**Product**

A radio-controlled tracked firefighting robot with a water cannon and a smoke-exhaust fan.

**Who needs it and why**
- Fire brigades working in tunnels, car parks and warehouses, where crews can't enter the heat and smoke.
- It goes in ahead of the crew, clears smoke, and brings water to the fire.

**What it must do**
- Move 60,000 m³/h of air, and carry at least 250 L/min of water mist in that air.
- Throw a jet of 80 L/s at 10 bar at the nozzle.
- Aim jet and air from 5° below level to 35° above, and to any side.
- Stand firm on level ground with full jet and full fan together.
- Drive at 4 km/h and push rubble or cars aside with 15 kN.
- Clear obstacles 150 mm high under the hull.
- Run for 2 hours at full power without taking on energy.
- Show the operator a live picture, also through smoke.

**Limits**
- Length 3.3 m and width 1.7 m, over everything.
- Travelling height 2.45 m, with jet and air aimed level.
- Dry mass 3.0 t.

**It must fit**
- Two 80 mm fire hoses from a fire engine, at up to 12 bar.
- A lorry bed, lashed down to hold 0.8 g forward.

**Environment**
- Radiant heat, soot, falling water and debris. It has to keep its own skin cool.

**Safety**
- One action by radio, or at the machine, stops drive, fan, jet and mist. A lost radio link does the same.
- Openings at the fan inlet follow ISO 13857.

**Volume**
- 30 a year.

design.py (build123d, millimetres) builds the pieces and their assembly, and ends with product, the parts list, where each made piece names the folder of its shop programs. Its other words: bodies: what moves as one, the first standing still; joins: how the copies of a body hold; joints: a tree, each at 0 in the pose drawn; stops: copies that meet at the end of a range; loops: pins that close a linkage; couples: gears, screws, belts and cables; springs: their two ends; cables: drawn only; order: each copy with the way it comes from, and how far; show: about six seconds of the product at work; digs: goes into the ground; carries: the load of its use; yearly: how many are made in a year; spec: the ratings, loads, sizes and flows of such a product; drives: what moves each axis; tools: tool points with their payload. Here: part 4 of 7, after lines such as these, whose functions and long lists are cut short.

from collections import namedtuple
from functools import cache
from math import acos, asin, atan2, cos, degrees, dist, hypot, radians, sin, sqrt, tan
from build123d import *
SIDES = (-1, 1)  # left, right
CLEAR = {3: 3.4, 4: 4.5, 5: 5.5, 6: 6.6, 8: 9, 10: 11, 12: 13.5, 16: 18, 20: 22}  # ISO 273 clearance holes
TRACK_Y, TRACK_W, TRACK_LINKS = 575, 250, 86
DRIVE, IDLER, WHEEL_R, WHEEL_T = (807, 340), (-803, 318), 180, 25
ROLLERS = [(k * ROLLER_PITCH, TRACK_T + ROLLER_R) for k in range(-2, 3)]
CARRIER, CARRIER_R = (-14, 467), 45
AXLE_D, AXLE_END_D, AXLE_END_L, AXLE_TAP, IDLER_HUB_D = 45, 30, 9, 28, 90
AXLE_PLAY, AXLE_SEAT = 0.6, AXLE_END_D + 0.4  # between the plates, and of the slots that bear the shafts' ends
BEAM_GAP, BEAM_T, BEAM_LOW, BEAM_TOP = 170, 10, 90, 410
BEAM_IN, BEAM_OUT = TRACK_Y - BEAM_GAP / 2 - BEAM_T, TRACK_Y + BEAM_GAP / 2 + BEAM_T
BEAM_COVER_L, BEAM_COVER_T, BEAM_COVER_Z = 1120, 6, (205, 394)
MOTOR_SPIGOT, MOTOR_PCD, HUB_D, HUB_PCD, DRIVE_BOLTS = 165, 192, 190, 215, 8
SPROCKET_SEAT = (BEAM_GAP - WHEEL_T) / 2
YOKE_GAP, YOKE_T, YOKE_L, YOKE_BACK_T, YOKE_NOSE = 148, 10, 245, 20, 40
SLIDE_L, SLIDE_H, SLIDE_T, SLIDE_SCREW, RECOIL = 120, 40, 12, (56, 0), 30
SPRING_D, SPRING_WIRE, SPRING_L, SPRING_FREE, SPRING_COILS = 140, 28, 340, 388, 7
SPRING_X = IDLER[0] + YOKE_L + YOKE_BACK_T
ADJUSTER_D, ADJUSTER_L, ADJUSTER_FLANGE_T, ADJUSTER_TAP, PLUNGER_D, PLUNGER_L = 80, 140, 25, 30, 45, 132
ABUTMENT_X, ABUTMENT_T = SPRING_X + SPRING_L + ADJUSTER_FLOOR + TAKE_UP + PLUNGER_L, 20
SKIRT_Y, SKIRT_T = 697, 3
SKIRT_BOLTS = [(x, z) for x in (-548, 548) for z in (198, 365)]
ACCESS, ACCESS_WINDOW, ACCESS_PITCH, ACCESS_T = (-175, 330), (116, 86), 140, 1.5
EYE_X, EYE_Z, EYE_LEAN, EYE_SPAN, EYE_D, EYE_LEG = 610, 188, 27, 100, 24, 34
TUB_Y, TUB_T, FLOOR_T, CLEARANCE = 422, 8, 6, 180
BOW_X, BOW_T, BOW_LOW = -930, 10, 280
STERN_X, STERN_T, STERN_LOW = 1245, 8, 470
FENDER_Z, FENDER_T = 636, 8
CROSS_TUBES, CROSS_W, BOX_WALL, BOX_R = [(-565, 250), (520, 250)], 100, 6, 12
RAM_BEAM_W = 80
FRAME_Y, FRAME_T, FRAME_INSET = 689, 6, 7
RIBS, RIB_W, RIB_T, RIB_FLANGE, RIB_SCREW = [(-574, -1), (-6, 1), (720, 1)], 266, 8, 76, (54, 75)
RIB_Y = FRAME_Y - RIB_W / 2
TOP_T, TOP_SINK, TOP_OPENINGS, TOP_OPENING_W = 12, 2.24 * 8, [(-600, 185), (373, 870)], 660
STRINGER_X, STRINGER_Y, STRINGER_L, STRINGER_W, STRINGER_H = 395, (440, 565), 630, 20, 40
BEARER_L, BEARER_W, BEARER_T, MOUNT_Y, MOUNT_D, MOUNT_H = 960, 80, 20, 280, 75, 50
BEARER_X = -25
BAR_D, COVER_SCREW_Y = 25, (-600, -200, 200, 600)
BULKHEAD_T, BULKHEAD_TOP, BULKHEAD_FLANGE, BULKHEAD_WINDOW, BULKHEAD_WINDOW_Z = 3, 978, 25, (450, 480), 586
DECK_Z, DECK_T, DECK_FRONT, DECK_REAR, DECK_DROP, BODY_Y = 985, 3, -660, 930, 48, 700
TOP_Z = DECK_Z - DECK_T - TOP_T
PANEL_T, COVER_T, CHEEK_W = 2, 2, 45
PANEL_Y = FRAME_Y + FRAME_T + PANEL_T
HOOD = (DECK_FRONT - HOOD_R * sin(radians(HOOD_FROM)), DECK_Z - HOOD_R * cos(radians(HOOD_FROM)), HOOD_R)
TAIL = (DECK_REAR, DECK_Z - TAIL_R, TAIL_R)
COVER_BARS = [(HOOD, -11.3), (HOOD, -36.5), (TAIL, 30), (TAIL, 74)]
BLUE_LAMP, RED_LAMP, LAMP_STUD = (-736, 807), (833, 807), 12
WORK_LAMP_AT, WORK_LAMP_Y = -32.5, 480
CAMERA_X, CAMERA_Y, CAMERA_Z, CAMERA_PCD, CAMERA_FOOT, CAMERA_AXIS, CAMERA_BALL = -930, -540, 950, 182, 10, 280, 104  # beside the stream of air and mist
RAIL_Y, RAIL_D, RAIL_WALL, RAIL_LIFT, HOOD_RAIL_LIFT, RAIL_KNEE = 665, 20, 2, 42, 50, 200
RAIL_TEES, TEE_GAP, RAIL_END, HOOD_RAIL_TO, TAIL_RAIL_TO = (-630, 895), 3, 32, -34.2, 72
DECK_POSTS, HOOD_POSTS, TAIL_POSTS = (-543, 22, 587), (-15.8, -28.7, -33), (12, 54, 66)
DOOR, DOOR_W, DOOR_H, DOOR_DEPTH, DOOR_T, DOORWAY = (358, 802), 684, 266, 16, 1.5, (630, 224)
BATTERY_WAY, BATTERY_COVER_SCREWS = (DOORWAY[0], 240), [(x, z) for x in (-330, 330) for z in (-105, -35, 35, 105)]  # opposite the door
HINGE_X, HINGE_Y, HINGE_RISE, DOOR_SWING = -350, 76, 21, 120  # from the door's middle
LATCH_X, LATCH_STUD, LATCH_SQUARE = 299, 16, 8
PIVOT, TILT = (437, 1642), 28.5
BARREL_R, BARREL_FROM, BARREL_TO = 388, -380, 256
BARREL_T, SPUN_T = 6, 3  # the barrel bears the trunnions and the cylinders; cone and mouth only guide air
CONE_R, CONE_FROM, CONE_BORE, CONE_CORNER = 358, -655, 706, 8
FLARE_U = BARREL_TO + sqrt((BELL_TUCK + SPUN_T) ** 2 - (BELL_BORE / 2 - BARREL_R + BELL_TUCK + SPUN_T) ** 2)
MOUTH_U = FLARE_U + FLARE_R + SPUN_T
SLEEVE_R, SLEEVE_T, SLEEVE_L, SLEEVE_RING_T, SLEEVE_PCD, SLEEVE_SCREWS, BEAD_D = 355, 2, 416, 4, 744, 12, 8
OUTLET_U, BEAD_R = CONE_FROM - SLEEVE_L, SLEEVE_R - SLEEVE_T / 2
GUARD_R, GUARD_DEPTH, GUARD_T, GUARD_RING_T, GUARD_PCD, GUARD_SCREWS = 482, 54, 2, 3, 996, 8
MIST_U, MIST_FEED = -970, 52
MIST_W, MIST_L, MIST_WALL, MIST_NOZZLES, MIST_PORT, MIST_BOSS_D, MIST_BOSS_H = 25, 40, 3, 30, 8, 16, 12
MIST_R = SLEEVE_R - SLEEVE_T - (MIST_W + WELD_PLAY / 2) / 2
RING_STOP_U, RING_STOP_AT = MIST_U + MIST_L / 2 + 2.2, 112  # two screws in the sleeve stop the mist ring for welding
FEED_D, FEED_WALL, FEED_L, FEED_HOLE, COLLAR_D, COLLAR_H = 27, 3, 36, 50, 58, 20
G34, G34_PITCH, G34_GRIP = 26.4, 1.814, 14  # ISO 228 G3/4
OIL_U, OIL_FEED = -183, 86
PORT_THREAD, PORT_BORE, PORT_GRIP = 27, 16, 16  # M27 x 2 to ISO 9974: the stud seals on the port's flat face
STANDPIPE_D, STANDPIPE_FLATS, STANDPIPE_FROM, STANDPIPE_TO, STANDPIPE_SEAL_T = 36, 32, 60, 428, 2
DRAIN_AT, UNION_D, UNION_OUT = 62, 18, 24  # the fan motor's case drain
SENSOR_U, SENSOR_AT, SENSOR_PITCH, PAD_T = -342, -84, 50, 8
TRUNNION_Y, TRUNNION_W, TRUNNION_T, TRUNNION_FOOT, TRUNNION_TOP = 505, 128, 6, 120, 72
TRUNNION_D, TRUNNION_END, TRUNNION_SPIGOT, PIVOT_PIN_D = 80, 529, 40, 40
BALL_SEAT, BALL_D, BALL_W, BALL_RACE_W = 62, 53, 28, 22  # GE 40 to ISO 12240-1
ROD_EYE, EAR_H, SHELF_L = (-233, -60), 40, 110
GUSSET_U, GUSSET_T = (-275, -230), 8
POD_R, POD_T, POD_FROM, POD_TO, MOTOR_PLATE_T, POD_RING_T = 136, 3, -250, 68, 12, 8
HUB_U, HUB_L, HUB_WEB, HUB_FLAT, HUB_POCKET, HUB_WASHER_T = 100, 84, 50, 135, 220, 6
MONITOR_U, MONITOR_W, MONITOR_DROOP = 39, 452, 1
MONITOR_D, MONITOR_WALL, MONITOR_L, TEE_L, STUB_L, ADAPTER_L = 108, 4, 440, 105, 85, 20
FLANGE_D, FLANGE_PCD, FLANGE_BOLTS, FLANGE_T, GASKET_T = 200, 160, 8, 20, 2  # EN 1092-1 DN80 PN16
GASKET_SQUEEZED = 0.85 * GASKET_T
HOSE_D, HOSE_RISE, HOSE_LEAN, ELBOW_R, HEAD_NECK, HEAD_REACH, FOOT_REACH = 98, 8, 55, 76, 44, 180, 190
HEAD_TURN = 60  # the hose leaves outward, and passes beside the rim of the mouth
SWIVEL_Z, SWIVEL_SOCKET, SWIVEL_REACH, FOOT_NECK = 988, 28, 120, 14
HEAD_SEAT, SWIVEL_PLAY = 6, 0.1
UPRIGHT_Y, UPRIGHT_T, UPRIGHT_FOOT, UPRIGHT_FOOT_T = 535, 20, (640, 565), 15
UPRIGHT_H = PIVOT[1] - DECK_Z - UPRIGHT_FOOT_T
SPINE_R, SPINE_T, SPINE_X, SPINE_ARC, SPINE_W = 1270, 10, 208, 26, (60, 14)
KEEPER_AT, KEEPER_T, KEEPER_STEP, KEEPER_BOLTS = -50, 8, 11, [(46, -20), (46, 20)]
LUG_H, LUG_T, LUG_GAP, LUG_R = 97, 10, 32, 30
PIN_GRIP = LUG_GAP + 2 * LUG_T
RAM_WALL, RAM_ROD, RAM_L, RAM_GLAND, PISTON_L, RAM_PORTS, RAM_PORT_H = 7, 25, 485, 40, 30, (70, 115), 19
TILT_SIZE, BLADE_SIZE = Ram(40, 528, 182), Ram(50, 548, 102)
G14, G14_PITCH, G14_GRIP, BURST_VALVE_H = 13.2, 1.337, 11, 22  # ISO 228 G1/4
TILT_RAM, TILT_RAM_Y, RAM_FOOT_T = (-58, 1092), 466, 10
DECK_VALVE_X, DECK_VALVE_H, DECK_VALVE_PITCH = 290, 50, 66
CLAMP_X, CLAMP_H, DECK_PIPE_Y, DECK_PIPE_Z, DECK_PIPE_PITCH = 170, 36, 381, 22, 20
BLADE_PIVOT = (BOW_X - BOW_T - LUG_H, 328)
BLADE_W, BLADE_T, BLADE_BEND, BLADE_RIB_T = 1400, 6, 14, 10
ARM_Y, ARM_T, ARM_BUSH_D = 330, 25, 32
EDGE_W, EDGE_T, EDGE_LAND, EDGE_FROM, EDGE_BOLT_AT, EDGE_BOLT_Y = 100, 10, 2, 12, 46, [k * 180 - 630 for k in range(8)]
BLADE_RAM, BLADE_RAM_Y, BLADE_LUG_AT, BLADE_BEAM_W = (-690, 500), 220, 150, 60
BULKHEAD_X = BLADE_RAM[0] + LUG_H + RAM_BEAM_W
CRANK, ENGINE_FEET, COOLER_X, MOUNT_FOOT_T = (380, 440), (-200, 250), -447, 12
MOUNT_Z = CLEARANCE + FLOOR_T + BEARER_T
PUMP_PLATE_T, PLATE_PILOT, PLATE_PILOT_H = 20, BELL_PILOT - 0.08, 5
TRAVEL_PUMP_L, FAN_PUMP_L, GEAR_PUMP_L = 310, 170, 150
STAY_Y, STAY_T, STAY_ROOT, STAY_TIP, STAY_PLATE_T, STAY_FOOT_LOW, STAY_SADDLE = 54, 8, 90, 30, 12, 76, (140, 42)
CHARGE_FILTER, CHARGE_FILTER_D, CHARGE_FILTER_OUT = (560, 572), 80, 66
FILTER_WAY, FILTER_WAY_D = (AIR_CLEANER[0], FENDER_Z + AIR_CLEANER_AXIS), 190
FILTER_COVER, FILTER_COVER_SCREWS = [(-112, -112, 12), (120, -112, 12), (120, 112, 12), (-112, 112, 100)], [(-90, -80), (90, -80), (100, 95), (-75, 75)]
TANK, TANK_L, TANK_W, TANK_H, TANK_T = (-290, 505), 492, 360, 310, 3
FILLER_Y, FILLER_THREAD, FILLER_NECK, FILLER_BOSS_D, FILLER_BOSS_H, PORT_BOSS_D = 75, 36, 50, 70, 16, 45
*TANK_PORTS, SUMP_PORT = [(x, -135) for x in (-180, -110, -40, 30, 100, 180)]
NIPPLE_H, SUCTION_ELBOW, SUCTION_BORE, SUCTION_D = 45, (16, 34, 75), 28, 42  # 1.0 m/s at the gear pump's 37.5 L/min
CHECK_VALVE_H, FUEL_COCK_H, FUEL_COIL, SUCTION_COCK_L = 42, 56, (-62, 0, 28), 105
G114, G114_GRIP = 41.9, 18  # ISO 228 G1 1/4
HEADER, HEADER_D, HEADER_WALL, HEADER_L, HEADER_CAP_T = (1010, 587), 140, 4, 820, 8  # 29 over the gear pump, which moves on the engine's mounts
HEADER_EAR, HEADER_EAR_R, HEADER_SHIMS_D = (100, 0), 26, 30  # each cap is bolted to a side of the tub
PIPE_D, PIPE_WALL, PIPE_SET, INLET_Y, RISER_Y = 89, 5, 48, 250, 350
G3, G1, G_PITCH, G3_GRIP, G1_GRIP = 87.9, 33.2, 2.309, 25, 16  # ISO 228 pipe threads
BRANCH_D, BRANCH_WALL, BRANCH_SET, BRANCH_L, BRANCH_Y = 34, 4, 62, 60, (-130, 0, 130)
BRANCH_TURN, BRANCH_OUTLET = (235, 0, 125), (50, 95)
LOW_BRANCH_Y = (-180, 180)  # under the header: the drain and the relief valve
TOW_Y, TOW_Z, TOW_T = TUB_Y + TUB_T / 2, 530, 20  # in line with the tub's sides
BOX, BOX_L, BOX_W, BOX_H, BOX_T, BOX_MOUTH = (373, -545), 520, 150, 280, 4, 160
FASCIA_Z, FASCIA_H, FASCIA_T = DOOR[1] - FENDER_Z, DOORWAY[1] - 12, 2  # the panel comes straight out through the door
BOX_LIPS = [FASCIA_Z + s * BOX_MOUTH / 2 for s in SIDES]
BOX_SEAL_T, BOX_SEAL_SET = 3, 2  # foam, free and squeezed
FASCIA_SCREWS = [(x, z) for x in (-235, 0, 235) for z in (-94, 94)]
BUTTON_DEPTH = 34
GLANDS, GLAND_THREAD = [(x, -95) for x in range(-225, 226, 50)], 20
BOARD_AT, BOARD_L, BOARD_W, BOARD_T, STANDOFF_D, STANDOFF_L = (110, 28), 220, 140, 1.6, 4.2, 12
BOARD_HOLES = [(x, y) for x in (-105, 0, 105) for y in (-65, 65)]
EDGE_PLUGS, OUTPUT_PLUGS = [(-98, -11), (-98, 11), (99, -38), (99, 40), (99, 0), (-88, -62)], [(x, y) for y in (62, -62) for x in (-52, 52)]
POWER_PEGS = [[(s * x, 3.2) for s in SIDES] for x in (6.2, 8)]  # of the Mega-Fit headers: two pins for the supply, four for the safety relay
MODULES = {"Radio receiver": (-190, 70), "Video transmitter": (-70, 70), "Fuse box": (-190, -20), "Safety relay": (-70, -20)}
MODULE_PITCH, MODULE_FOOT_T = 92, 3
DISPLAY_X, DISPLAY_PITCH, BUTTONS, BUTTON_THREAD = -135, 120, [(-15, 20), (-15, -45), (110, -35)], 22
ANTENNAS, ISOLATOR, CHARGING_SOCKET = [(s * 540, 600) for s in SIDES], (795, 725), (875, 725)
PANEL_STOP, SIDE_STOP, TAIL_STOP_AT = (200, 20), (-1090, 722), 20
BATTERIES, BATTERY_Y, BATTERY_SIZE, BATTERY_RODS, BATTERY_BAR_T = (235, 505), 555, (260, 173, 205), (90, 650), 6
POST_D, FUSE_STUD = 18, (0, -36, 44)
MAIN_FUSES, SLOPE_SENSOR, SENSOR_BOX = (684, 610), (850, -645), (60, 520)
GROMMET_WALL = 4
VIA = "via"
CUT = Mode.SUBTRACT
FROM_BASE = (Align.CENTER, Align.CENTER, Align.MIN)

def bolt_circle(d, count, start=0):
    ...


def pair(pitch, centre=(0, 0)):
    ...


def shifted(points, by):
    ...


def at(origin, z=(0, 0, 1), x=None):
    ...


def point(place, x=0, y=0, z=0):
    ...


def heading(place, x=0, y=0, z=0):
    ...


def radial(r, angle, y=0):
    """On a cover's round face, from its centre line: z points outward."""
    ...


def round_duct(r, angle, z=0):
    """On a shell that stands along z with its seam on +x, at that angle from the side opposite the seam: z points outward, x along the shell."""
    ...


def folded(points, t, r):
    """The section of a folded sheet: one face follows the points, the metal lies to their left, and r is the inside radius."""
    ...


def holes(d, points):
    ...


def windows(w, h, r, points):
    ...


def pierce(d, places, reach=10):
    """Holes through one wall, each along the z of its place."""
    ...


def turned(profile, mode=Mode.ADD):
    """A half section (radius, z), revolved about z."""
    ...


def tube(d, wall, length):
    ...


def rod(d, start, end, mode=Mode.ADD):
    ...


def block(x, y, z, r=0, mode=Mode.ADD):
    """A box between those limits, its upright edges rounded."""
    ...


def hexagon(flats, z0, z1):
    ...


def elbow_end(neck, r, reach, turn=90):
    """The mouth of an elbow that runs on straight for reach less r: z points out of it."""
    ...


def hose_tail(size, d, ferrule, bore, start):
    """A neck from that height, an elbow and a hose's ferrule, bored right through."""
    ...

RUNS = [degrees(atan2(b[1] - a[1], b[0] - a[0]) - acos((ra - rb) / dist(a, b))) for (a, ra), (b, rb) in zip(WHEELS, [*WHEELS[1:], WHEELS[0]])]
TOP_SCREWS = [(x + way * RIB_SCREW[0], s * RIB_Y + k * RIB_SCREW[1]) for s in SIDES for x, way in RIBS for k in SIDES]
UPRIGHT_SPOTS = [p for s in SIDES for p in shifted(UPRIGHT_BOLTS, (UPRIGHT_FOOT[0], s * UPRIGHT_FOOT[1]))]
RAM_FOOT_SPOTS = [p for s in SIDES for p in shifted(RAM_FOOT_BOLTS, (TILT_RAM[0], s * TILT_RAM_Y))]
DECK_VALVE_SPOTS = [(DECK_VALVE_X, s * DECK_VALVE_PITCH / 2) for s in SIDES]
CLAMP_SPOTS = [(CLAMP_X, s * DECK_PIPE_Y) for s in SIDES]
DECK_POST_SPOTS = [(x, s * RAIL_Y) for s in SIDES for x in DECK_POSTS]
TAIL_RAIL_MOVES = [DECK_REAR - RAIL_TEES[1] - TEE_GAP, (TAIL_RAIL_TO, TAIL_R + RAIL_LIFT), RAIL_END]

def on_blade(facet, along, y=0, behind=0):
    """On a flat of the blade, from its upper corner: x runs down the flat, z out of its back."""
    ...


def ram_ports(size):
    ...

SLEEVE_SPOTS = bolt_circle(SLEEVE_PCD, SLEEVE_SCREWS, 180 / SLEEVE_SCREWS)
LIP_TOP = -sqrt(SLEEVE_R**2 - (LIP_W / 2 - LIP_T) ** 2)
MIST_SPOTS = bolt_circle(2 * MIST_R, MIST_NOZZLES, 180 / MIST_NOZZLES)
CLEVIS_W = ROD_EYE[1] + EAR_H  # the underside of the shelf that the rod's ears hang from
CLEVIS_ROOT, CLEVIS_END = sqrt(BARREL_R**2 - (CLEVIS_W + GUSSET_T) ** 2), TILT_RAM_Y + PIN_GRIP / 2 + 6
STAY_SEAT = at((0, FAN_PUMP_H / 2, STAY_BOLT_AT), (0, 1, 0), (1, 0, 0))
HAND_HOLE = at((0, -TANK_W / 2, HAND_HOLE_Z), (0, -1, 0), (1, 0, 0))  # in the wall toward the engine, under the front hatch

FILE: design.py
def boss_section(d, thread):
    return [(thread / 2, 0), (d / 2, 0), (d / 2, FILLER_BOSS_H - 1), (d / 2 - 1, FILLER_BOSS_H), (thread / 2, FILLER_BOSS_H)]


def make_filler_boss():
    with BuildPart() as boss:
        turned(boss_section(FILLER_BOSS_D, FILLER_THREAD))
    return boss.part


def make_port_boss():
    with BuildPart() as boss:
        turned(boss_section(PORT_BOSS_D, PORT_THREAD))
    return boss.part


def port_stud(thread):
    """Hexagon and stud; a seal under the hexagon lies on the boss's face."""
    hexagon(thread + 5, 0, 12)
    rod(thread, (0, 0, 0), (0, 0, -14))


def make_plug(thread):
    with BuildPart() as plug:
        port_stud(thread)
    return plug.part


def make_hose_nipple(d):
    with BuildPart() as nipple:
        port_stud(PORT_THREAD)
        rod(d + 3, (0, 0, 0), (0, 0, NIPPLE_H))
        Hole(round(d / 3))
    return nipple.part


def port_valve(height, bore):
    """A valve's body between a tank's port and a hose's nipple."""
    port_stud(PORT_THREAD)
    hexagon(PORT_THREAD + 9, 12, height)
    pierce(PORT_THREAD, [(0, 0, height)], PORT_GRIP)
    pierce(bore, [(0, 0)], height)


def make_check_valve():  # lets a return into the tank, and nothing out when its hose or the filter is opened
    with BuildPart() as valve:
        port_valve(CHECK_VALVE_H, PORT_BORE)
    return valve.part


def make_fuel_cock():  # open only while the engine's fuel solenoid is live
    with BuildPart() as cock:
        rod(30, (0, 0, FUEL_COIL[2]), FUEL_COIL)
        port_valve(FUEL_COCK_H, 8)
    return cock.part


def make_drain_cock():
    with BuildPart() as cock:
        port_stud(PORT_THREAD)
        turned([(0, 12), (15, 12), (15, 48, 3), (9, 48), (9, 56), (12, 56), (12, 72, 2), (0, 72)])  # body, hose tail and cap
        rod(10, (0, 0, 30), (0, 24, 30))
        block((-20, 20), (24, 32), (25, 35), 2)  # handle
    return cock.part


def make_tank_sender():
    with BuildPart() as sender:
        port_stud(PORT_THREAD)
        rod(22, (0, 0, -30), (0, 0, NIPPLE_H))
    return sender.part


def make_suction_elbow():
    with BuildPart() as fitting:
        port_stud(FILLER_THREAD)
        rod(SUCTION_BORE + 4, (0, 0, 0), (0, 0, -120))
        hose_tail(SUCTION_ELBOW, FILLER_THREAD, G114, SUCTION_BORE, 0)
        rod(SUCTION_BORE, (0, 0, 0), (0, 0, -117), CUT)
        with Locations((0, 0, -68)):
            with PolarLocations(SUCTION_BORE / 2, 6, 30):
                Box(10, 10, 90, mode=CUT)
    return fitting.part


def make_suction_cock():
    with BuildPart() as cock:
        hexagon(50, 0, 20)
        turned([(0, 20), (24, 20), (31, 28), (31, 56), (24, 66), (SUCTION_D / 2 + 2, 66), (SUCTION_D / 2 + 2, SUCTION_COCK_L), (0, SUCTION_COCK_L)])
        rod(16, (0, 0, 42), (42, 0, 42))
        block((42, 46), (-10, 10), (30, 130))  # lever
        pierce(G114, [(0, 0)], G114_GRIP)
        Hole(SUCTION_BORE / 2)
    return cock.part


FILLER_Z = FENDER_Z + TANK_H + TANK_T + FILLER_BOSS_H


def make_filler_cap():
    deck = DECK_Z - FILLER_Z + 1
    with BuildPart() as cap:
        turned([(0, -14), (FILLER_THREAD / 2, -14), (FILLER_THREAD / 2, 0), (FILLER_NECK / 2, 0), (FILLER_NECK / 2, deck), (49, deck), (49, deck + 5), (36, deck + 6), (36, deck + 24, 4), (0, deck + 24)])
        with Locations((0, 0, deck + 8)):
            with PolarLocations(40, 8):
                Cylinder(8, 20, align=FROM_BASE, mode=CUT)
    return cap.part


# ---------------------------------------------------------------- electrics

# The inner face of the control box's back wall and the outer face of its lips, from the middle of its floor; z points to the door.
BOX_BACK = at((0, BOX_W / 2 - BOX_T, BOX_H / 2), (0, -1, 0), (1, 0, 0))
BOX_FRONT = at((0, -BOX_W / 2, FASCIA_Z), (0, -1, 0), (1, 0, 0))
MODULE_SCREWS = [p for centre in MODULES.values() for p in pair(MODULE_PITCH, centre)]


def make_control_box():
    y = BOX_W / 2
    with BuildPart() as box:
        extrude(Plane.YZ * folded([(-y, BOX_LIPS[0]), (-y, 0), (y, 0), (y, BOX_H), (-y, BOX_H), (-y, BOX_LIPS[1])], BOX_T, BOX_T), BOX_L / 2, both=True)
        pierce(4, [BOX_FRONT * Pos(*p) for p in FASCIA_SCREWS])
        pierce(4, [BOX_BACK * Pos(*p) for p in MODULE_SCREWS])
        pierce(STANDOFF_D, [BOX_BACK * Pos(*p) for p in shifted(BOARD_HOLES, BOARD_AT)])
        pierce(GLAND_THREAD + 0.5, [BOX_BACK * Pos(*p) for p in GLANDS])
    return box.part


def make_control_box_end():
    y = BOX_W / 2 - BOX_T
    with BuildPart() as end:
        block((-y, y), (BOX_T, BOX_H - BOX_T), (0, BOX_T), BOX_T)
        block((-BOX_W / 2, -y), BOX_LIPS, (0, BOX_T))  # closes the face for the seal
    return end.part


def make_box_seal():
    with BuildPart() as seal:
        with BuildSketch():
            RectangleRounded(BOX_L, FASCIA_H, 5)
            windows(BOX_L - 20, BOX_MOUTH, 5, [(0, 0)])
            holes(CLEAR[4], FASCIA_SCREWS)
        extrude(amount=BOX_SEAL_T)
    return seal.part


def make_instrument_panel():
    with BuildPart() as panel:
        with BuildSketch():
            RectangleRounded(BOX_L, FASCIA_H, 5)
            holes(CLEAR[4], FASCIA_SCREWS + pair(DISPLAY_PITCH, (DISPLAY_X, 0)))
            holes(BUTTON_THREAD + 0.5, BUTTONS + [PANEL_STOP, (DISPLAY_X, 0)])
        extrude(amount=FASCIA_T)
    return panel.part


def make_driver_board():
    with BuildPart() as board:
        with BuildSketch():
            Rectangle(BOARD_L, BOARD_W)
            holes(3.2, BOARD_HOLES)
            holes(3, [peg for pegs, plug in zip(POWER_PEGS, EDGE_PLUGS) for peg in shifted(pegs, plug)])
        extrude(amount=BOARD_T)
    return board.part


def make_board_standoff():
    with BuildPart() as standoff:
        tube(STANDOFF_D, 0.6, STANDOFF_L)
    return standoff.part


def make_module(height):
    """A potted electronic unit with two mounting ears."""
    with BuildPart() as module:
        block((-MODULE_PITCH / 2 - 7, MODULE_PITCH / 2 + 7), (-14, 14), (0, MODULE_FOOT_T), 4)
        block((-39, 39), (-28, 28), (0, height), 5)
        pierce(CLEAR[4], pair(MODULE_PITCH))
    return module.part


def make_display():
    with BuildPart() as display:
        block((-78, 78), (-75, 75), (0, 26), 10)
        block((-64, 64), (-40, 62), (25, 26), mode=CUT)
        pierce(4, pair(DISPLAY_PITCH))
    return display.part


def make_button(d, height):
    """A 22 mm panel fitting with a head of that size."""
    with BuildPart() as button:
        turned([(0, -BUTTON_DEPTH), (BUTTON_THREAD / 2, -BUTTON_DEPTH), (BUTTON_THREAD / 2, 0), (15, 0), (15, height / 2), (d / 2, height / 2 + 1), (d / 2, height, 3), (0, height)])
    return button.part


def make_cable_gland():
    with BuildPart() as gland:
        with BuildSketch():
            RegularPolygon(12, 6, major_radius=False)
        extrude(amount=6)
        turned([(0, -14), (GLAND_THREAD / 2, -14), (GLAND_THREAD / 2, 0), (11.5, 0), (11.5, 22, 4), (0, 22)])
        Hole(6.25)
    return gland.part


def make_grommet(d):
    r, neck, rim = d / 2 + 0.5, d / 2 + GROMMET_WALL, d / 2 + GROMMET_WALL + 0.8
    with BuildPart() as grommet:
        turned([(r, -DECK_T - 3), (neck, -DECK_T - 3), (rim, -DECK_T), (neck, -DECK_T), (neck, 0), (rim + 2, 0), (rim, 3), (r, 3)])
    return grommet.part


def make_battery():
    length, width, height = BATTERY_SIZE
    with BuildPart() as battery:
        block((-length / 2, length / 2), (-width / 2, width / 2), (0, height), 8)
        for x, y in BATTERY_POSTS:
            rod(POST_D, (x, y, height), (x, y, height + 20))
    return battery.part


BATTERY_POSTS = pair(200, (0, -58))


def make_alternator_fuse():
    with BuildPart() as fuse:
        block((-14, 14), (FUSE_STUD[1] - 14, 14), (3, 17), 5)  # post clamp
        block((-11, 11), (FUSE_STUD[1] - 11, FUSE_STUD[1] + 11), (17, FUSE_STUD[2] - 10), 2)
        rod(8, (0, FUSE_STUD[1], 17), FUSE_STUD)
        pierce(POST_D, [(0, 0)], 20)
    return fuse.part


def make_battery_frame():
    length, width, _ = BATTERY_SIZE
    pitch = BATTERIES[1] - BATTERIES[0]
    with BuildPart() as frame:
        with BuildSketch():
            RectangleRounded(pitch + length + 16, width + 24, 8)
            windows(length + 0.4, width + 0.4, 6, pair(pitch))
        extrude(amount=BATTERY_BAR_T)
    return frame.part


def make_battery_bar():
    span = BATTERY_RODS[1] - BATTERY_RODS[0]
    with BuildPart() as bar:
        with BuildSketch():
            RectangleRounded(span + 30, 40, 6)
            holes(CLEAR[8], pair(span))
        extrude(amount=BATTERY_BAR_T)
    return bar.part


# ---------------------------------------------------------------- standard fasteners

HEXAGON = {5: 8, 6: 10, 8: 13, 10: 16, 12: 18, 16: 24, 20: 30, 22: 28}
HEIGHTS = {"ISO4017": {8: 5.3, 10: 6.4, 12: 7.5, 16: 10}, "ISO4032": {20: 18}, "ISO4035": {12: 6, 16: 8, 20: 10, 22: 5}, "ISO10511": {5: 6.2, 6: 7, 8: 9.2, 12: 14.4, 16: 19.6, 20: 24}}
CAP_HEAD = {6: 10, 8: 13, 10: 16, 12: 18}


@cache
def make_fastener(name):
    kind, size = name.split()[:2]
    d, length = [*map(float, size.lstrip("M").split("x")), 0][:2]
    top = {"ISO4762": d, "ISO7380": 0.55 * d, "ISO10642": 0, "ISO4026": 0, "TAPPING": 3.5}.get(kind)
    with BuildPart() as fastener:
        if kind in HEIGHTS:
            with BuildSketch():
                RegularPolygon(HEXAGON[d] / 2, 6, major_radius=False)
            extrude(amount=HEIGHTS[kind][d])
        elif kind == "ISO4762":
            Cylinder(CAP_HEAD[d] / 2, top, align=FROM_BASE)
        elif kind == "ISO10642":
            turned([(0, 0), (1.12 * d, 0), (d / 2, -0.62 * d), (0, -0.62 * d)])
        elif kind not in ("ROD", "ISO4026"):
            r = d * (0.95 if d < 6 else 0.875)
            turned([(0, 0), (r, 0), (r, 0.15 * top), (0.8 * r, 0.6 * top, VIA), (0.4 * r, top), (0, top)])
        if kind in ("ISO4032", "ISO4035", "ISO10511"):
            Hole(d / 2)
        else:
            rod(d, (0, 0, 0), (0, 0, -length))
        if top is not None:
            with BuildSketch(Plane.XY.offset(top)):
                RegularPolygon(0.33 * d, 6)
            extrude(amount=-0.35 * d, mode=CUT)
    return fastener.part


# ---------------------------------------------------------------- where each piece goes

X, Y, Z = Vector(1, 0, 0), Vector(0, 1, 0), Vector(0, 0, 1)
ORIGIN, OVER = [Location()], Rot(180, 0, 0)


def outward(s, x, y, z):
    return at((x, s * y, z), s * Y, X)


def standing(y, t, x=0, z=0):
    """A plate that is drawn as seen from the left, centred on y."""
    return Pos(x, y + t / 2, z) * Rot(90, 0, 0)


def both_sides(y, t, x=0, z=0):
    """Two such plates, their inner faces y from the middle."""
    return [standing(s * (y + t / 2), t, x, z) for s in SIDES]


def across(x, y=0, z=0, way=1):
    return at((x, y, z), way * X, way * Y)


def on(places, spots=((0, 0),), z=0, turn=Location()):
    return [place * Pos(x, y, z) * turn for place in places for x, y in spots]


def on_cover(cover, angle, y=0, lift=0):
    return Pos(cover[0], 0, cover[1]) * radial(cover[2] + lift, angle, y)


def tube_end(moves):
    """The far end of a bent tube: z runs on along it, x points to the inside of its bends."""
    place = Location()
    for move in moves:
        place *= Pos(0, move[1]) * Rot(0, 0, move[0]) * Pos(0, -move[1]) if isinstance(move, tuple) else Pos(move, 0)
    return place * at((0, 0, 0), X, Y)


def along_duct(u):
    return DUCT * Pos(u, 0, 0) * Rot(0, 90, 0)


def clevis(centre, s, standing_toward):
    """The middle of a pin whose head lies toward s; y is the way that its two lugs stand."""
    return at(centre, s * Y, Vector(standing_toward).cross(s * Y))


def handed(name):
    return [f"{side} {name}" for side in ("left", "right")]


DUCT = Pos(PIVOT[0], 0, PIVOT[1]) * Rot(0, TILT, 0)
AFT, ALOFT = heading(DUCT, x=1), heading(DUCT, z=1)
MONITOR = DUCT * Pos(MONITOR_U, 0, MONITOR_W) * Rot(0, -MONITOR_DROOP, 0)
NOZZLE = MONITOR * at((-TEE_L - MONITOR_L - ADAPTER_L, 0, 0), -X, Z)
BLADE = Pos(BLADE_PIVOT[0], 0, BLADE_PIVOT[1])
FAN = along_duct(HUB_U)
ON_DOOR = outward(-1, DOOR[0], PANEL_Y, DOOR[1])
ON_BOX = Pos(*BOX, FENDER_Z)
BACK, FASCIA = [ON_BOX * BOX_BACK], [ON_BOX * BOX_FRONT * Pos(0, 0, BOX_SEAL_SET)]
BELL, STERN = [across(CRANK[0], 0, CRANK[1])], [across(STERN_X)]
PUMP_PADS = [BELL[0] * Pos(0, 0, PUMP_PLATE_T + z) for z in (0, TRAVEL_PUMP_L, TRAVEL_PUMP_L + FAN_PUMP_L)]
ON_FAN_PUMP, ON_STAY = [PUMP_PADS[1] * STAY_SEAT], [at((CHARGE_FILTER[0], STAY_Y + STAY_T, CHARGE_FILTER[1]), Y, -X)]
RIGHT_WALL = [at((0, TUB_Y, 0), -Y, X)]

LEFT_WALL, BULKHEAD = [at((SENSOR_BOX[0], -TUB_Y, SENSOR_BOX[1]), Y, X)], [across(BULKHEAD_X + BULKHEAD_T)]
DRIVES = [outward(s, DRIVE[0], BEAM_IN + BEAM_T, DRIVE[1]) for s in SIDES]
HUBS = [place * Rot(0, 0, -s * RUNS[-1]) for s, place in zip(SIDES, DRIVES)]
ROLLER_PLACES = [outward(s, x, TRACK_Y, z) for s in SIDES for x, z in ROLLERS]
CARRIERS, IDLERS = ([outward(s, x, TRACK_Y, z) for s in SIDES] for x, z in (CARRIER, IDLER))
AXLES = [(place, BEAM_GAP) for place in ROLLER_PLACES + CARRIERS] + [(place, YOKE_GAP) for place in IDLERS]
YOKE_SIDES = [place * turn for place in IDLERS for turn in (Location(), OVER)]
AXLE_ENDS = on(ROLLER_PLACES + on(ROLLER_PLACES + CARRIERS, turn=OVER), z=BEAM_GAP / 2 + BEAM_T)
END_WASHERS, END_BODIES = AXLE_ENDS + on([FAN], z=HUB_WEB), ["frame"] * len(AXLE_ENDS) + ["fan"]
ADJUSTERS = [at((SPRING_X + SPRING_L, s * TRACK_Y, IDLER[1]), X, s * Y) for s in SIDES]
ABUTMENTS = [across(ABUTMENT_X, s * TRACK_Y, IDLER[1]) for s in SIDES]
EYES = [Pos(end * EYE_X, s * BEAM_OUT, EYE_Z) * Rot(0, -end * EYE_LEAN, 0) * across(0, 0, -EYE_SPAN / 2, s) for s in SIDES for end in SIDES]
ROLLER_BODIES = [f"{side} {k + 1}" for side in handed("roller") for k in range(len(ROLLERS))]
WHEEL_BODIES = ROLLER_BODIES + handed("carrier roller") + handed("idler")
AXLE_BODIES = ["frame"] * len(ROLLER_PLACES + CARRIERS) + handed("yoke")
TILT_FEET = [clevis((TILT_RAM[0], s * TILT_RAM_Y, TILT_RAM[1]), s, Z) for s in SIDES]
TILT_EYES = [DUCT * clevis((ROD_EYE[0], s * TILT_RAM_Y, ROD_EYE[1]), s, -Z) for s in SIDES]
BLADE_FEET = [clevis((BLADE_RAM[0], s * BLADE_RAM_Y, BLADE_RAM[1]), -s, -X) for s in SIDES]
BLADE_EYES = [BLADE * on_blade(1, BLADE_LUG_AT, 0, BLADE_T + LUG_H) * clevis((0, s * BLADE_RAM_Y, 0), -s, Z) for s in SIDES]
BLADE_PINS = [BLADE * clevis((0, s * ARM_Y, 0), -s, -X) for s in SIDES]
PINS = TILT_FEET + BLADE_FEET + BLADE_PINS + BLADE_EYES + TILT_EYES
PIN_BODIES = ["frame"] * 3 + ["blade", "duct"]
RAMS = [(foot.position, top.position) for foot, top in zip(TILT_FEET + BLADE_FEET, TILT_EYES + BLADE_EYES)]
RAM_NAMES = handed("tilt") + handed("blade")
RAM_PLACES = [at(foot, top - foot, Y.cross(top - foot)) for foot, top in RAMS]
ROD_PLACES = [place * Pos(0, 0, (top - foot).length) for place, (foot, top) in zip(RAM_PLACES, RAMS)]
BURST_VALVES = [place * port for k, place in enumerate(RAM_PLACES) for port in ram_ports((TILT_SIZE, BLADE_SIZE)[k // 2])]
RAM_ELBOWS, RAM_TEES = on(BURST_VALVES[4:6], z=BURST_VALVE_H, turn=Rot(0, 0, 180)), on(BURST_VALVES[6:], z=BURST_VALVE_H)
KEEPERS = [outward(s, PIVOT[0], UPRIGHT_Y + UPRIGHT_T, PIVOT[1]) * Rot(0, 0, -s * KEEPER_AT) for s in SIDES]
TRUNNIONS = [DUCT * outward(s, 0, 0, 0) for s in SIDES]
FLANGES = [MONITOR * outward(s, 0, TEE_L + STUB_L, 0) * Rot(0, 0, -s * HOSE_RISE) for s in SIDES]
HOSE_HEADS = on(FLANGES, z=FLANGE_T + GASKET_SQUEEZED + HEAD_SEAT)
HEAD_MOUTH = elbow_end(HEAD_NECK, ELBOW_R, HEAD_REACH, HEAD_TURN)
SWIVELS = [at((HEADER[0], s * RISER_Y, SWIVEL_Z), Z, s * Y) for s in SIDES]
HOSE_FEET = [outward(s, HEADER[0], RISER_Y + SWIVEL_REACH, SWIVEL_Z + SWIVEL_SOCKET + ELBOW_R) * Rot(0, 0, -s * HOSE_LEAN) for s in SIDES]
TANKS = [Pos(TANK[0], s * TANK[1], FENDER_Z) * Rot(0, 0, 90 - 90 * s) for s in SIDES]
MIST_FEEDS = [along_duct(MIST_U) * round_duct(SLEEVE_R, s * MIST_FEED) for s in SIDES]
MIST_SEATS = on([along_duct(MIST_U)], MIST_SPOTS, -MIST_L / 2, OVER)
OIL_FEEDS = [along_duct(OIL_U) * round_duct(STANDPIPE_TO, s * OIL_FEED) * Rot(0, 0, -s * 72) for s in SIDES]
BUSHES = on(OIL_FEEDS, z=BARREL_R - STANDPIPE_TO)
PORT_BOSSES, SUMP_BOSSES = (on(TANKS, spots, turn=OVER) for spots in (TANK_PORTS, [SUMP_PORT]))  # the fuel tank is on the left
FEED_PORT, FUEL_CHECK, FUEL_SENDER, FUEL_SPARE, FUEL_TAP, *OIL_CHECKS, OIL_SENDER, OIL_TAP = on(PORT_BOSSES, z=FILLER_BOSS_H)
CHECK_VALVES, FUEL_FEED = [FUEL_CHECK, *OIL_CHECKS], FEED_PORT * Pos(0, 0, FUEL_COCK_H)
FUEL_RETURN, CASE_RETURN, DRAIN_RETURN, FILTER_RETURN = on(CHECK_VALVES, z=CHECK_VALVE_H)
FUEL_DRAIN, SUCTION = on(SUMP_BOSSES, z=FILLER_BOSS_H, turn=Rot(0, 0, 35))
SUCTION_COCK, HAND_HOLES = SUCTION * elbow_end(*SUCTION_ELBOW) * Pos(0, 0, -G114_GRIP), on(TANKS, turn=HAND_HOLE)
DRAIN_UNION = along_duct(OIL_U) * round_duct(BARREL_R, DRAIN_AT)
SENSOR = [along_duct(SENSOR_U) * round_duct(BARREL_R, SENSOR_AT)]
INCLINOMETERS = on(SENSOR, z=PAD_T) + on(ORIGIN, [SLOPE_SENSOR], FENDER_Z)  # the difference of the two is the duct's angle on any slope
DOMES = [FAN * Pos(0, 0, HUB_L) * OVER, along_duct(POD_FROM - POD_RING_T)]
HOOD_RAILS = [at((RAIL_TEES[0] - TEE_GAP, s * RAIL_Y, DECK_Z + RAIL_LIFT), -Y, -X) for s in SIDES]
TAIL_RAILS = [at((RAIL_TEES[1] + TEE_GAP, s * RAIL_Y, DECK_Z + RAIL_LIFT), Y, X) for s in SIDES]
RAIL_ELBOWS = [place * tube_end(TAIL_RAIL_MOVES) for place in TAIL_RAILS]
POSTS = [Pos(x, y, DECK_Z) for x, y in DECK_POST_SPOTS] + [on_cover(cover, a, s * RAIL_Y) for cover, angles in ((TAIL, TAIL_POSTS), (HOOD, HOOD_POSTS)) for s in SIDES for a in angles]
SIDE_LAMPS = [outward(s, x, PANEL_Y + lift * (s > 0), z) for (x, z), lift in ((BLUE_LAMP, PANEL_T), (RED_LAMP, 0)) for s in SIDES]
WORK_LAMPS = [on_cover(HOOD, WORK_LAMP_AT, s * WORK_LAMP_Y) for s in SIDES]
HINGES = on([ON_DOOR], [(HINGE_X, s * HINGE_Y) for s in SIDES], HINGE_RISE)
LATCH = on([ON_DOOR], [(LATCH_X, 0)], DOOR_DEPTH)
CAMERA = [Pos(CAMERA_X, CAMERA_Y, CAMERA_Z)]
BRANCH_VALVES = [Pos(HEADER[0], y, HEADER[1] + BRANCH_SET + BRANCH_L - G1_GRIP) * Rot(0, 0, turn) for y, turn in zip(BRANCH_Y, BRANCH_TURN)]
WATER_DRAIN, RELIEF_PORT = (Pos(HEADER[0], y, HEADER[1] - BRANCH_SET) * OVER for y in LOW_BRANCH_Y)
HEADER_EARS = [outward(s, x, HEADER_L / 2, z) for s in SIDES for x, z in shifted([HEADER_EAR], HEADER)]
BATTERY_PLACES = [Pos(x, BATTERY_Y, FENDER_Z) for x in BATTERIES]
BATTERY_TOP = FENDER_Z + BATTERY_SIZE[2]
ALTERNATOR_FUSE = on(BATTERY_PLACES[:1], BATTERY_POSTS[:1], BATTERY_SIZE[2])
SIDE_SWITCHES, FILTER_SCREWS, BATTERY_SCREWS = ([outward(1, x, PANEL_Y, z) for x, z in spots] for spots in ([ISOLATOR, CHARGING_SOCKET, SIDE_STOP], shifted(FILTER_COVER_SCREWS, FILTER_WAY), shifted(BATTERY_COVER_SCREWS, DOOR)))
TAIL_STOP = [on_cover(TAIL, TAIL_STOP_AT)]
END_FEET = [place * Rot(0, 0, turn) * Pos(length / 2, 0, 0) for place, length in ((TANKS[0], TANK_L), (TANKS[1], TANK_L), (ON_BOX, BOX_L)) for turn in (0, 180)]

S235, S355, DC01, C45, WEAR = "mild steel S235", "structural steel S355", "steel DC01", "steel C45", "wear steel 450 HB"
STAINLESS, BRONZE, ALU_SHEET, EPDM = "stainless steel 304", "phosphor bronze", "aluminium 5052-H32", "rubber EPDM"
RED, BLACK, GREY, WHITE, BRIGHT, ZINC, RUBBER = "#e8101c paint", "black paint", "dark grey paint", "#e6e4dc paint", "stainless steel", "zinc steel", "black rubber"

Piece = namedtuple("Piece", "entry places bodies")  # the copies belong to the bodies in equal shares


def made(material, finish, places, bodies="frame", **more):
    return Piece({"material": material, "finish": finish, **more}, places, bodies)


def bought(name, finish, grams, places, bodies="frame", **more):
    return Piece({"bought": name, "finish": finish, "grams": grams, **more}, places, bodies)


def standard(name, places, bodies="frame"):
    return Piece({"bought": name, **({"finish": BRIGHT} if name.endswith("A2") else {})}, places, bodies)


def threads(male, d, pitch, z0, z1, spots=((0, 0),), place=Location()):
    return [{"male": male, "d": d, "pitch": pitch, "from": point(place, x, y, z0), "to": point(place, x, y, z1)} for x, y in spots]


def shaft_threads(span, turns=(Location(), OVER)):
    end = (span - AXLE_PLAY) / 2 + AXLE_END_L
    return [thread for turn in turns for thread in threads(False, 12, 1.75, end, end - AXLE_TAP, place=turn)]


def port_threads(d, pitch, depth, places):
    return [thread for place in places for thread in threads(False, d, pitch, 0, -depth, place=place)]


TRAVEL_DRIVE = "hydraulic travel motor 18 cm3 with planetary gearbox 37:1 and spring brake, 2900 N m"
ROLLER_UNIT, CARRIER_UNIT, IDLER_UNIT = (f"oil-filled {wheel} on bronze bushes with metal face seals, {load} kN" for wheel, load in (("track roller 150 x 160", 40), ("carrier roller 90 x 160", 5), ("idler wheel 360 x 25", 60)))
ADJUSTER_UNIT = "grease track adjuster 45 x 85 with check valve, 60 kN"
FAN_MOTOR = "hydraulic piston motor 32 cm3, 35 kW at 2900 rpm, with anti-cavitation valve"
SPINDLE_UNIT = "overhung load adaptor with two taper roller bearings, ISO 3019-2 flanges, shaft 40, 3600 rpm"
BALL_UNIT = "sealed maintenance-free spherical plain bearing GE 40, 40 x 62 x 28"
OIL_ELBOW_UNIT = "swivel-nut hose elbow 20 S, M30 x 2, 420 bar"
TILT_CYLINDER, BLADE_CYLINDER = (f"double-acting hydraulic cylinder {bore}/{RAM_ROD} x {stroke}, {shut} shut, 210 bar" for bore, shut, stroke in (TILT_SIZE, BLADE_SIZE))
NOZZLE_UNIT = "jet and fog monitor nozzle 80 L/s with G3 swivel nut and pattern actuator 24 V 50 W"
CAMERA_UNIT = "pan-tilt daylight and thermal camera with geared motors, 24 V 40 W, IP67"
SWIVEL_UNIT = "swivel joint DN80 PN16 with two elbows and hose ferrule"
HEAD_UNIT = "flanged swivel joint DN80 PN16 with elbow and hose ferrule"
PORT_STUD, SUMP_STUD = (threads(True, d, 2, 0, -14) for d in (PORT_THREAD, FILLER_THREAD))
RAM_STUD = threads(True, G14, G14_PITCH, 0, -G14_GRIP)

PIECES = {
    # Frame
    "Tub floor": made(S235, BLACK, ORIGIN),
    "Left tub side": made(S355, BLACK, both_sides(TUB_Y, TUB_T)[:1]),
    "Right tub side": made(S355, BLACK, both_sides(TUB_Y, TUB_T)[1:]),
    "Bow plate": made(S355, BLACK, [across(BOW_X - BOW_T)]),
    "Nose floor": made(S235, BLACK, [Pos(0, 0, FENDER_Z)]),
    "Stern plate": made(S355, RED, STERN),
    "Cross tube": made(S355, BLACK, [standing(0, 0, x, z) for x, z in CROSS_TUBES]),
    "Ram beam": made(S355, BLACK, [standing(0, 0, BULKHEAD_X - RAM_BEAM_W / 2, BLADE_RAM[1]), standing(0, 0, BOW_X + RAM_BEAM_W / 2, BLADE_PIVOT[1])]),
    "Bulkhead": made(S235, BLACK, [Pos(BULKHEAD_X, 0, 0)]),
    "Motor collar": made(S235, BLACK, [outward(s, DRIVE[0], TUB_Y + TUB_T, DRIVE[1]) for s in SIDES]),
    "Engine bearer": made(S235, BLACK, [Pos(BEARER_X, s * MOUNT_Y, MOUNT_Z - BEARER_T) for s in SIDES]),
    "Left fender": made(S235, BLACK, ORIGIN),
    "Right fender": made(S235, BLACK, ORIGIN, threads=threads(False, 8, 1.25, FENDER_Z, FENDER_Z - FENDER_T, [(x, BATTERY_Y) for x in BATTERY_RODS])),
    "Sponson rib": made(S235, BLACK, [at((x, s * RIB_Y, FENDER_Z), Z, way * X) for s in SIDES for x, way in RIBS]),
    "Side frame": made(S235, RED, both_sides(FRAME_Y, FRAME_T)),
    "Cover bar": made(S235, BLACK, [on_cover(cover, angle, 0, -COVER_T - BAR_D / 2) for cover, angle in COVER_BARS]),
    "Tow eye": made(S355, RED, [at((STERN_X + STERN_T + 50, s * TOW_Y - TOW_T / 2, TOW_Z), Y, Z) for s in SIDES]),
    "Top frame": made(S355, BLACK, [Pos(0, 0, TOP_Z)]),
    "Stringer": made(S355, BLACK, [Pos(STRINGER_X, s * y, TOP_Z - STRINGER_H) for s in SIDES for y in STRINGER_Y]),
    "Top frame screw": standard("ISO10642 M8x20", on(ORIGIN, TOP_SCREWS, TOP_Z + TOP_T)),
    # Running gear
    "Inner track plate": made(S355, BLACK, both_sides(BEAM_IN, BEAM_T)),
    "Outer track plate": made(S355, BLACK, both_sides(BEAM_OUT - BEAM_T, BEAM_T)),
    "Beam cover": made(S355, BLACK, [Pos(0, s * TRACK_Y, z) for s in SIDES for z in BEAM_COVER_Z]),
    "Spring abutment": made(S355, BLACK, ABUTMENTS),
    "Skirt standoff": made(S235, BLACK, [outward(s, x, BEAM_OUT, z) for s in SIDES for x, z in SKIRT_BOLTS]),
    "Eye block": made(S355, BLACK, on(EYES, turn=across(0, EYE_SPAN / 2))),
    "Lashing eye": made(S355, BLACK, EYES),
    "Track roller": bought(ROLLER_UNIT, BLACK, 13000, ROLLER_PLACES, ROLLER_BODIES),
    "Roller shaft": bought(ROLLER_UNIT, BLACK, 1300, ROLLER_PLACES, threads=shaft_threads(BEAM_GAP)),
    "Carrier roller": bought(CARRIER_UNIT, BLACK, 4000, CARRIERS, handed("carrier roller")),
    "Carrier shaft": bought(CARRIER_UNIT, BLACK, 1200, CARRIERS, threads=shaft_threads(BEAM_GAP, [OVER])),
    "Idler": bought(IDLER_UNIT, BLACK, 19000, IDLERS, handed("idler")),
    "Idler shaft": bought(IDLER_UNIT, BLACK, 1200, IDLERS, handed("yoke"), threads=shaft_threads(YOKE_GAP)),
    "End washer": made(S235, BLACK, END_WASHERS, END_BODIES),
    "End bolt": standard("ISO4017 M12x30", on(END_WASHERS, z=HUB_WASHER_T), END_BODIES),
    "Yoke arm": made(S355, BLACK, on(YOKE_SIDES, z=YOKE_GAP / 2), handed("yoke")),
    "Slide block": made(S355, BLACK, on(YOKE_SIDES, z=YOKE_GAP / 2 + YOKE_T), handed("yoke")),
    "Slide bolt": standard("ISO4017 M8x20", on(YOKE_SIDES, [SLIDE_SCREW], YOKE_GAP / 2 + YOKE_T + SLIDE_T), handed("yoke")),
    "Idler bolt": standard("ISO4017 M12x35", on(YOKE_SIDES, z=YOKE_GAP / 2 + YOKE_T + SLIDE_T), handed("yoke")),
    "Yoke back": made(S355, BLACK, [across(SPRING_X - YOKE_BACK_T, s * TRACK_Y, IDLER[1]) for s in SIDES], handed("yoke")),
    "Spring guide": made(S235, BLACK, [across(SPRING_X, s * TRACK_Y, IDLER[1]) for s in SIDES], handed("yoke")),
    "Recoil spring": made("spring steel", BLACK, on(ADJUSTERS, turn=OVER), handed("adjuster")),
    "Tension rod": standard("ROD M20x280", on(ADJUSTERS, z=ADJUSTER_TAP - ADJUSTER_L - 1), handed("adjuster")),
    "Tension nut": standard("ISO10511 M20", on(ADJUSTERS, z=-SPRING_L - YOKE_BACK_T, turn=OVER), handed("adjuster")),
    "Track adjuster": bought(ADJUSTER_UNIT, BLACK, 6800, ADJUSTERS, handed("adjuster"), threads=threads(False, 20, 2.5, -ADJUSTER_L, ADJUSTER_TAP - ADJUSTER_L)),
    "Adjuster plunger": bought(ADJUSTER_UNIT, "chrome", 1600, ABUTMENTS, threads=threads(False, 12, 1.75, 0, -AXLE_TAP)),
    "Plunger bolt": standard("ISO4017 M12x35", on(ABUTMENTS, z=ABUTMENT_T)),
    "Travel motor": bought(TRAVEL_DRIVE, BLACK, 16000, DRIVES, threads=threads(False, 12, 1.75, 0, 18, bolt_circle(MOTOR_PCD, DRIVE_BOLTS))),
    "Travel hub": bought(TRAVEL_DRIVE, BLACK, 20000, HUBS, handed("sprocket"), threads=threads(False, 10, 1.5, SPROCKET_SEAT, SPROCKET_SEAT - 16, bolt_circle(HUB_PCD, DRIVE_BOLTS))),
    "Travel motor screw": standard("ISO4762 M12x25", on(DRIVES, bolt_circle(MOTOR_PCD, DRIVE_BOLTS), -BEAM_T, OVER)),
    "Sprocket": made(WEAR, BLACK, on(HUBS, z=SPROCKET_SEAT), handed("sprocket")),
    "Sprocket screw": standard("ISO4762 M10x40", on(HUBS, bolt_circle(HUB_PCD, DRIVE_BOLTS), SPROCKET_SEAT + WHEEL_T), handed("sprocket")),
    "Track": bought("rubber track belt 250 x 52.5 x 86 with steel cords and links, flame retardant", RUBBER, 125000, both_sides(TRACK_Y, 0), material="rubber CR"),
    "Skirt": made(S235, RED, both_sides(SKIRT_Y, SKIRT_T)),
    "Skirt bolt": standard("ISO4017 M10x20", [outward(s, x, SKIRT_Y + SKIRT_T, z) for s in SIDES for x, z in SKIRT_BOLTS]),
    "Access plate": made(STAINLESS, BRIGHT, both_sides(SKIRT_Y + SKIRT_T, ACCESS_T, *ACCESS)),
    "Access screw": standard("ISO7380 M5x10 A2", [outward(s, x, SKIRT_Y + SKIRT_T + ACCESS_T, z) for s in SIDES for x, z in pair(ACCESS_PITCH, ACCESS)]),
    # Blade and cylinders
    "Blade plate": made(S355, BLACK, [BLADE], "blade"),
    "Blade rib": made(S355, BLACK, [BLADE * standing(s * (BLADE_W / 2 - BLADE_RIB_T), BLADE_RIB_T) for s in SIDES], "blade"),
    "Blade gusset": made(S355, BLACK, [BLADE * standing(0, BLADE_RIB_T)], "blade"),
    "Blade beam": made(S355, BLACK, [BLADE * on_blade(1, BLADE_LUG_AT, 0, BLADE_T + BLADE_BEAM_W / 2) * standing(0, 0)], "blade"),
    "Blade lug": made(S355, BLACK, [pin * Pos(0, 0, z) for pin in BLADE_EYES for z in (LUG_GAP / 2, -PIN_GRIP / 2)], "blade"),
    "Blade arm": made(S355, BLACK, [BLADE * standing(s * ARM_Y, ARM_T) for s in SIDES], "blade"),
    "Arm bush": made(BRONZE, "bronze", BLADE_PINS, "blade"),
    "Wear edge": made(WEAR, BLACK, [BLADE * on_blade(3, 0) * OVER], "blade"),
    "Edge bolt": standard("ISO4017 M12x35", [BLADE * on_blade(3, EDGE_BOLT_AT, y, -EDGE_T) * OVER for y in EDGE_BOLT_Y], "blade"),
    "Edge nut": standard("ISO10511 M12", [BLADE * on_blade(3, EDGE_BOLT_AT, y, BLADE_T) for y in EDGE_BOLT_Y], "blade"),
    "Lug": made(S355, BLACK, [pin * Pos(0, 0, z) for pin in PINS[:6] for z in (LUG_GAP / 2, -PIN_GRIP / 2)]),
    "Clevis pin": made(C45, "#c9b46a zinc steel", on(PINS, z=PIN_GRIP / 2), PIN_BODIES),
    "Pin nut": standard("ISO10511 M20", on(PINS, z=-PIN_GRIP / 2, turn=OVER), PIN_BODIES),
    "Tilt cylinder": bought(TILT_CYLINDER, BLACK, 4600, RAM_PLACES[:2], handed("tilt cylinder"), threads=port_threads(G14, G14_PITCH, G14_GRIP + 2, ram_ports(TILT_SIZE))),
    "Tilt rod": bought(TILT_CYLINDER, "chrome", 1600, ROD_PLACES[:2], handed("tilt rod")),
    "Blade cylinder": bought(BLADE_CYLINDER, BLACK, 5700, RAM_PLACES[2:], handed("blade cylinder"), threads=port_threads(G14, G14_PITCH, G14_GRIP + 2, ram_ports(BLADE_SIZE))),
    "Blade rod": bought(BLADE_CYLINDER, "chrome", 1800, ROD_PLACES[2:], handed("blade rod")),
    "Burst valve": bought("hose-burst valve G1/4, 350 bar", "brass", 50, BURST_VALVES, [f"{name} cylinder" for name in RAM_NAMES], threads=RAM_STUD + threads(False, G14, G14_PITCH, BURST_VALVE_H, BURST_VALVE_H - G14_GRIP - 1)),
    "Cylinder tee": bought("adjustable run tee G1/4, 315 bar", ZINC, 80, RAM_TEES, "right blade cylinder", threads=RAM_STUD),
    "Cylinder elbow": bought("adjustable stud elbow G1/4, 315 bar", ZINC, 65, RAM_ELBOWS, "left blade cylinder", threads=RAM_STUD),
    "Cylinder foot": made(S355, BLACK, [Pos(TILT_RAM[0], s * TILT_RAM_Y, DECK_Z) for s in SIDES]),
    "Upright": made(S355, BLACK, both_sides(UPRIGHT_Y, UPRIGHT_T, *PIVOT)),
    "Left upright spine": made(S235, BLACK, [outward(-1, PIVOT[0] + SPINE_X - SPINE_R, UPRIGHT_Y + UPRIGHT_T, PIVOT[1] - UPRIGHT_H)]),
    "Right upright spine": made(S235, BLACK, [outward(1, PIVOT[0] + SPINE_X - SPINE_R, UPRIGHT_Y + UPRIGHT_T, PIVOT[1] - UPRIGHT_H)]),
    "Upright foot": made(S355, BLACK, [Pos(UPRIGHT_FOOT[0], s * UPRIGHT_FOOT[1], DECK_Z) for s in SIDES]),
    "Upright bolt": standard("ISO4017 M12x30", on(ORIGIN, UPRIGHT_SPOTS, DECK_Z + UPRIGHT_FOOT_T)),
    "Deck bolt": standard("ISO4017 M12x25", on(ORIGIN, RAM_FOOT_SPOTS, DECK_Z + RAM_FOOT_T)),
    "Pivot pin": made(C45, "#c9b46a zinc steel", KEEPERS),
    "Keeper plate": made(S355, BLACK, KEEPERS),
    "Keeper bolt": standard("ISO4017 M10x25", on(KEEPERS, KEEPER_BOLTS, KEEPER_T)),
    "Counterbalance valve": bought("double counterbalance valve 210 bar", ZINC, 2600, [Pos(DECK_VALVE_X, 0, DECK_Z)]),
    "Valve screw": standard("ISO4762 M8x65 A2", on(ORIGIN, DECK_VALVE_SPOTS, DECK_Z + DECK_VALVE_H)),
    "Pipe clamp": bought("twin pipe clamp DIN 3015-3 for 12 mm", "aluminium", 80, on(ORIGIN, CLAMP_SPOTS, DECK_Z)),
    "Clamp screw": standard("ISO4762 M6x50 A2", on(ORIGIN, CLAMP_SPOTS, DECK_Z + CLAMP_H)),
    # Duct
    "Barrel": made(S355, RED, [along_duct(BARREL_FROM)], "duct"),
    "Barrel cone": made(DC01, RED, [along_duct(CONE_FROM)], "duct"),
    "Cone flange": made(S235, RED, [along_duct(CONE_FROM)], "duct"),
    "Bell mouth": made(DC01, RED, [along_duct(FLARE_U)], "duct"),
    "Trunnion boss": made(S355, RED, on(TRUNNIONS, z=TRUNNION_END), "duct"),
    "Trunnion cheek": made(S235, RED, [DUCT * across(end * (TRUNNION_W + TRUNNION_T) / 2 - s * TRUNNION_T / 2, way=s) for s in SIDES for end in SIDES], "duct"),
    "Trunnion cap": made(S235, RED, on(TRUNNIONS, z=TRUNNION_Y), "duct"),
    "Trunnion race": bought(BALL_UNIT, "steel", 160, on(TRUNNIONS, z=TRUNNION_END - BALL_W / 2), "duct"),
    "Trunnion ball": bought(BALL_UNIT, "steel", 160, on(TRUNNIONS, z=TRUNNION_END - BALL_W / 2)),
    "Trunnion shims": bought("pack of shim washers DIN 988 40 x 50", "steel", 33, on(TRUNNIONS, z=TRUNNION_END)),
    "Clevis shelf": made(S355, RED, [DUCT * at((ROD_EYE[0], s * CLEVIS_ROOT, CLEVIS_W), Z, s * X) for s in SIDES], "duct"),
    "Clevis ear": made(S355, RED, [pin * Pos(0, 0, z) for pin in TILT_EYES for z in (LUG_GAP / 2, -PIN_GRIP / 2)], "duct"),
    "Clevis gusset": made(S355, RED, [DUCT * across(u - s * GUSSET_T / 2, way=s) for s in SIDES for u in GUSSET_U], "duct"),

    "Sensor pad": made(S355, RED, SENSOR, "duct"),
    "Tilt sensor": bought("CAN inclinometer 24 V 1 W, IP69K", "black plastic", 180, INCLINOMETERS, ["duct", "frame"]),
    "Sensor screw": standard("ISO7380 M5x10 A2", on(INCLINOMETERS, pair(SENSOR_PITCH), 4), ["duct", "frame"]),
    "Drain union": bought("weld-in bulkhead union for 10 mm tube", RED, 90, [DRAIN_UNION], "duct", material=S235),
    "Outlet sleeve": made(STAINLESS, BRIGHT, [along_duct(OUTLET_U)], "duct"),
    "Sleeve ring": made(STAINLESS, BRIGHT, [along_duct(CONE_FROM - SLEEVE_RING_T)], "duct"),
    "Outlet bead": made(STAINLESS, BRIGHT, [along_duct(OUTLET_U - BEAD_D / 2)], "duct"),
    "Outlet lip": made(STAINLESS, BRIGHT, [DUCT * Pos(CONE_FROM, 0, LIP_TOP)], "duct"),
    "Sleeve screw": standard("ISO7380 M6x12 A2", on([along_duct(CONE_FROM)], SLEEVE_SPOTS, -SLEEVE_RING_T, OVER), "duct"),
    "Ring stop screw": standard("TAPPING 4.2x9.5 A2", [along_duct(RING_STOP_U) * round_duct(SLEEVE_R, s * RING_STOP_AT) for s in SIDES], "duct"),
    "Mist ring": made(STAINLESS, BRIGHT, [along_duct(MIST_U)], "duct"),
    "Mist fairing": made(STAINLESS, BRIGHT, [along_duct(MIST_U + MIST_L / 2)], "duct"),
    "Mist nipple": made(STAINLESS, BRIGHT, on(MIST_FEEDS, z=MIST_R + MIST_W / 2 - SLEEVE_R), "duct"),
    "Feed collar": made("aluminium 6061-T6", RED, MIST_FEEDS, "duct"),
    "Mist elbow": bought("hose elbow G3/4 with ferrule", BRIGHT, 420, on(MIST_FEEDS, z=COLLAR_H), "duct", threads=threads(False, G34, G34_PITCH, 0, G34_GRIP + 1)),
    "Nozzle boss": made(STAINLESS, BRIGHT, MIST_SEATS, "duct"),
    "Mist nozzle": bought("narrow-cone mist nozzle 10 L/min, M10 x 1", "brass", 20, on(MIST_SEATS, z=MIST_BOSS_H), "duct", threads=threads(True, 10, 1, 0, -10)),
    "Guard ring": made(STAINLESS, BRIGHT, [along_duct(MOUTH_U)], "duct"),
    "Guard band": made(STAINLESS, BRIGHT, [along_duct(MOUTH_U + GUARD_RING_T)], "duct"),
    "Guard mesh": bought("welded wire mesh 30 x 30 x 3, disc of 964 with rim", BRIGHT, 3000, [along_duct(MOUTH_U + GUARD_RING_T + GUARD_DEPTH)], "duct", material=STAINLESS),
    "Guard screw": standard("ISO7380 M6x16 A2", on([along_duct(MOUTH_U)], bolt_circle(GUARD_PCD, GUARD_SCREWS, 180 / GUARD_SCREWS), GUARD_RING_T), "duct"),
    "Guard nut": standard("ISO10511 M6x1 A2", on([along_duct(MOUTH_U)], bolt_circle(GUARD_PCD, GUARD_SCREWS, 180 / GUARD_SCREWS), -SPUN_T, OVER), "duct"),
    # Fan
    "Motor pod": made(S235, RED, [along_duct(POD_FROM)], "duct"),
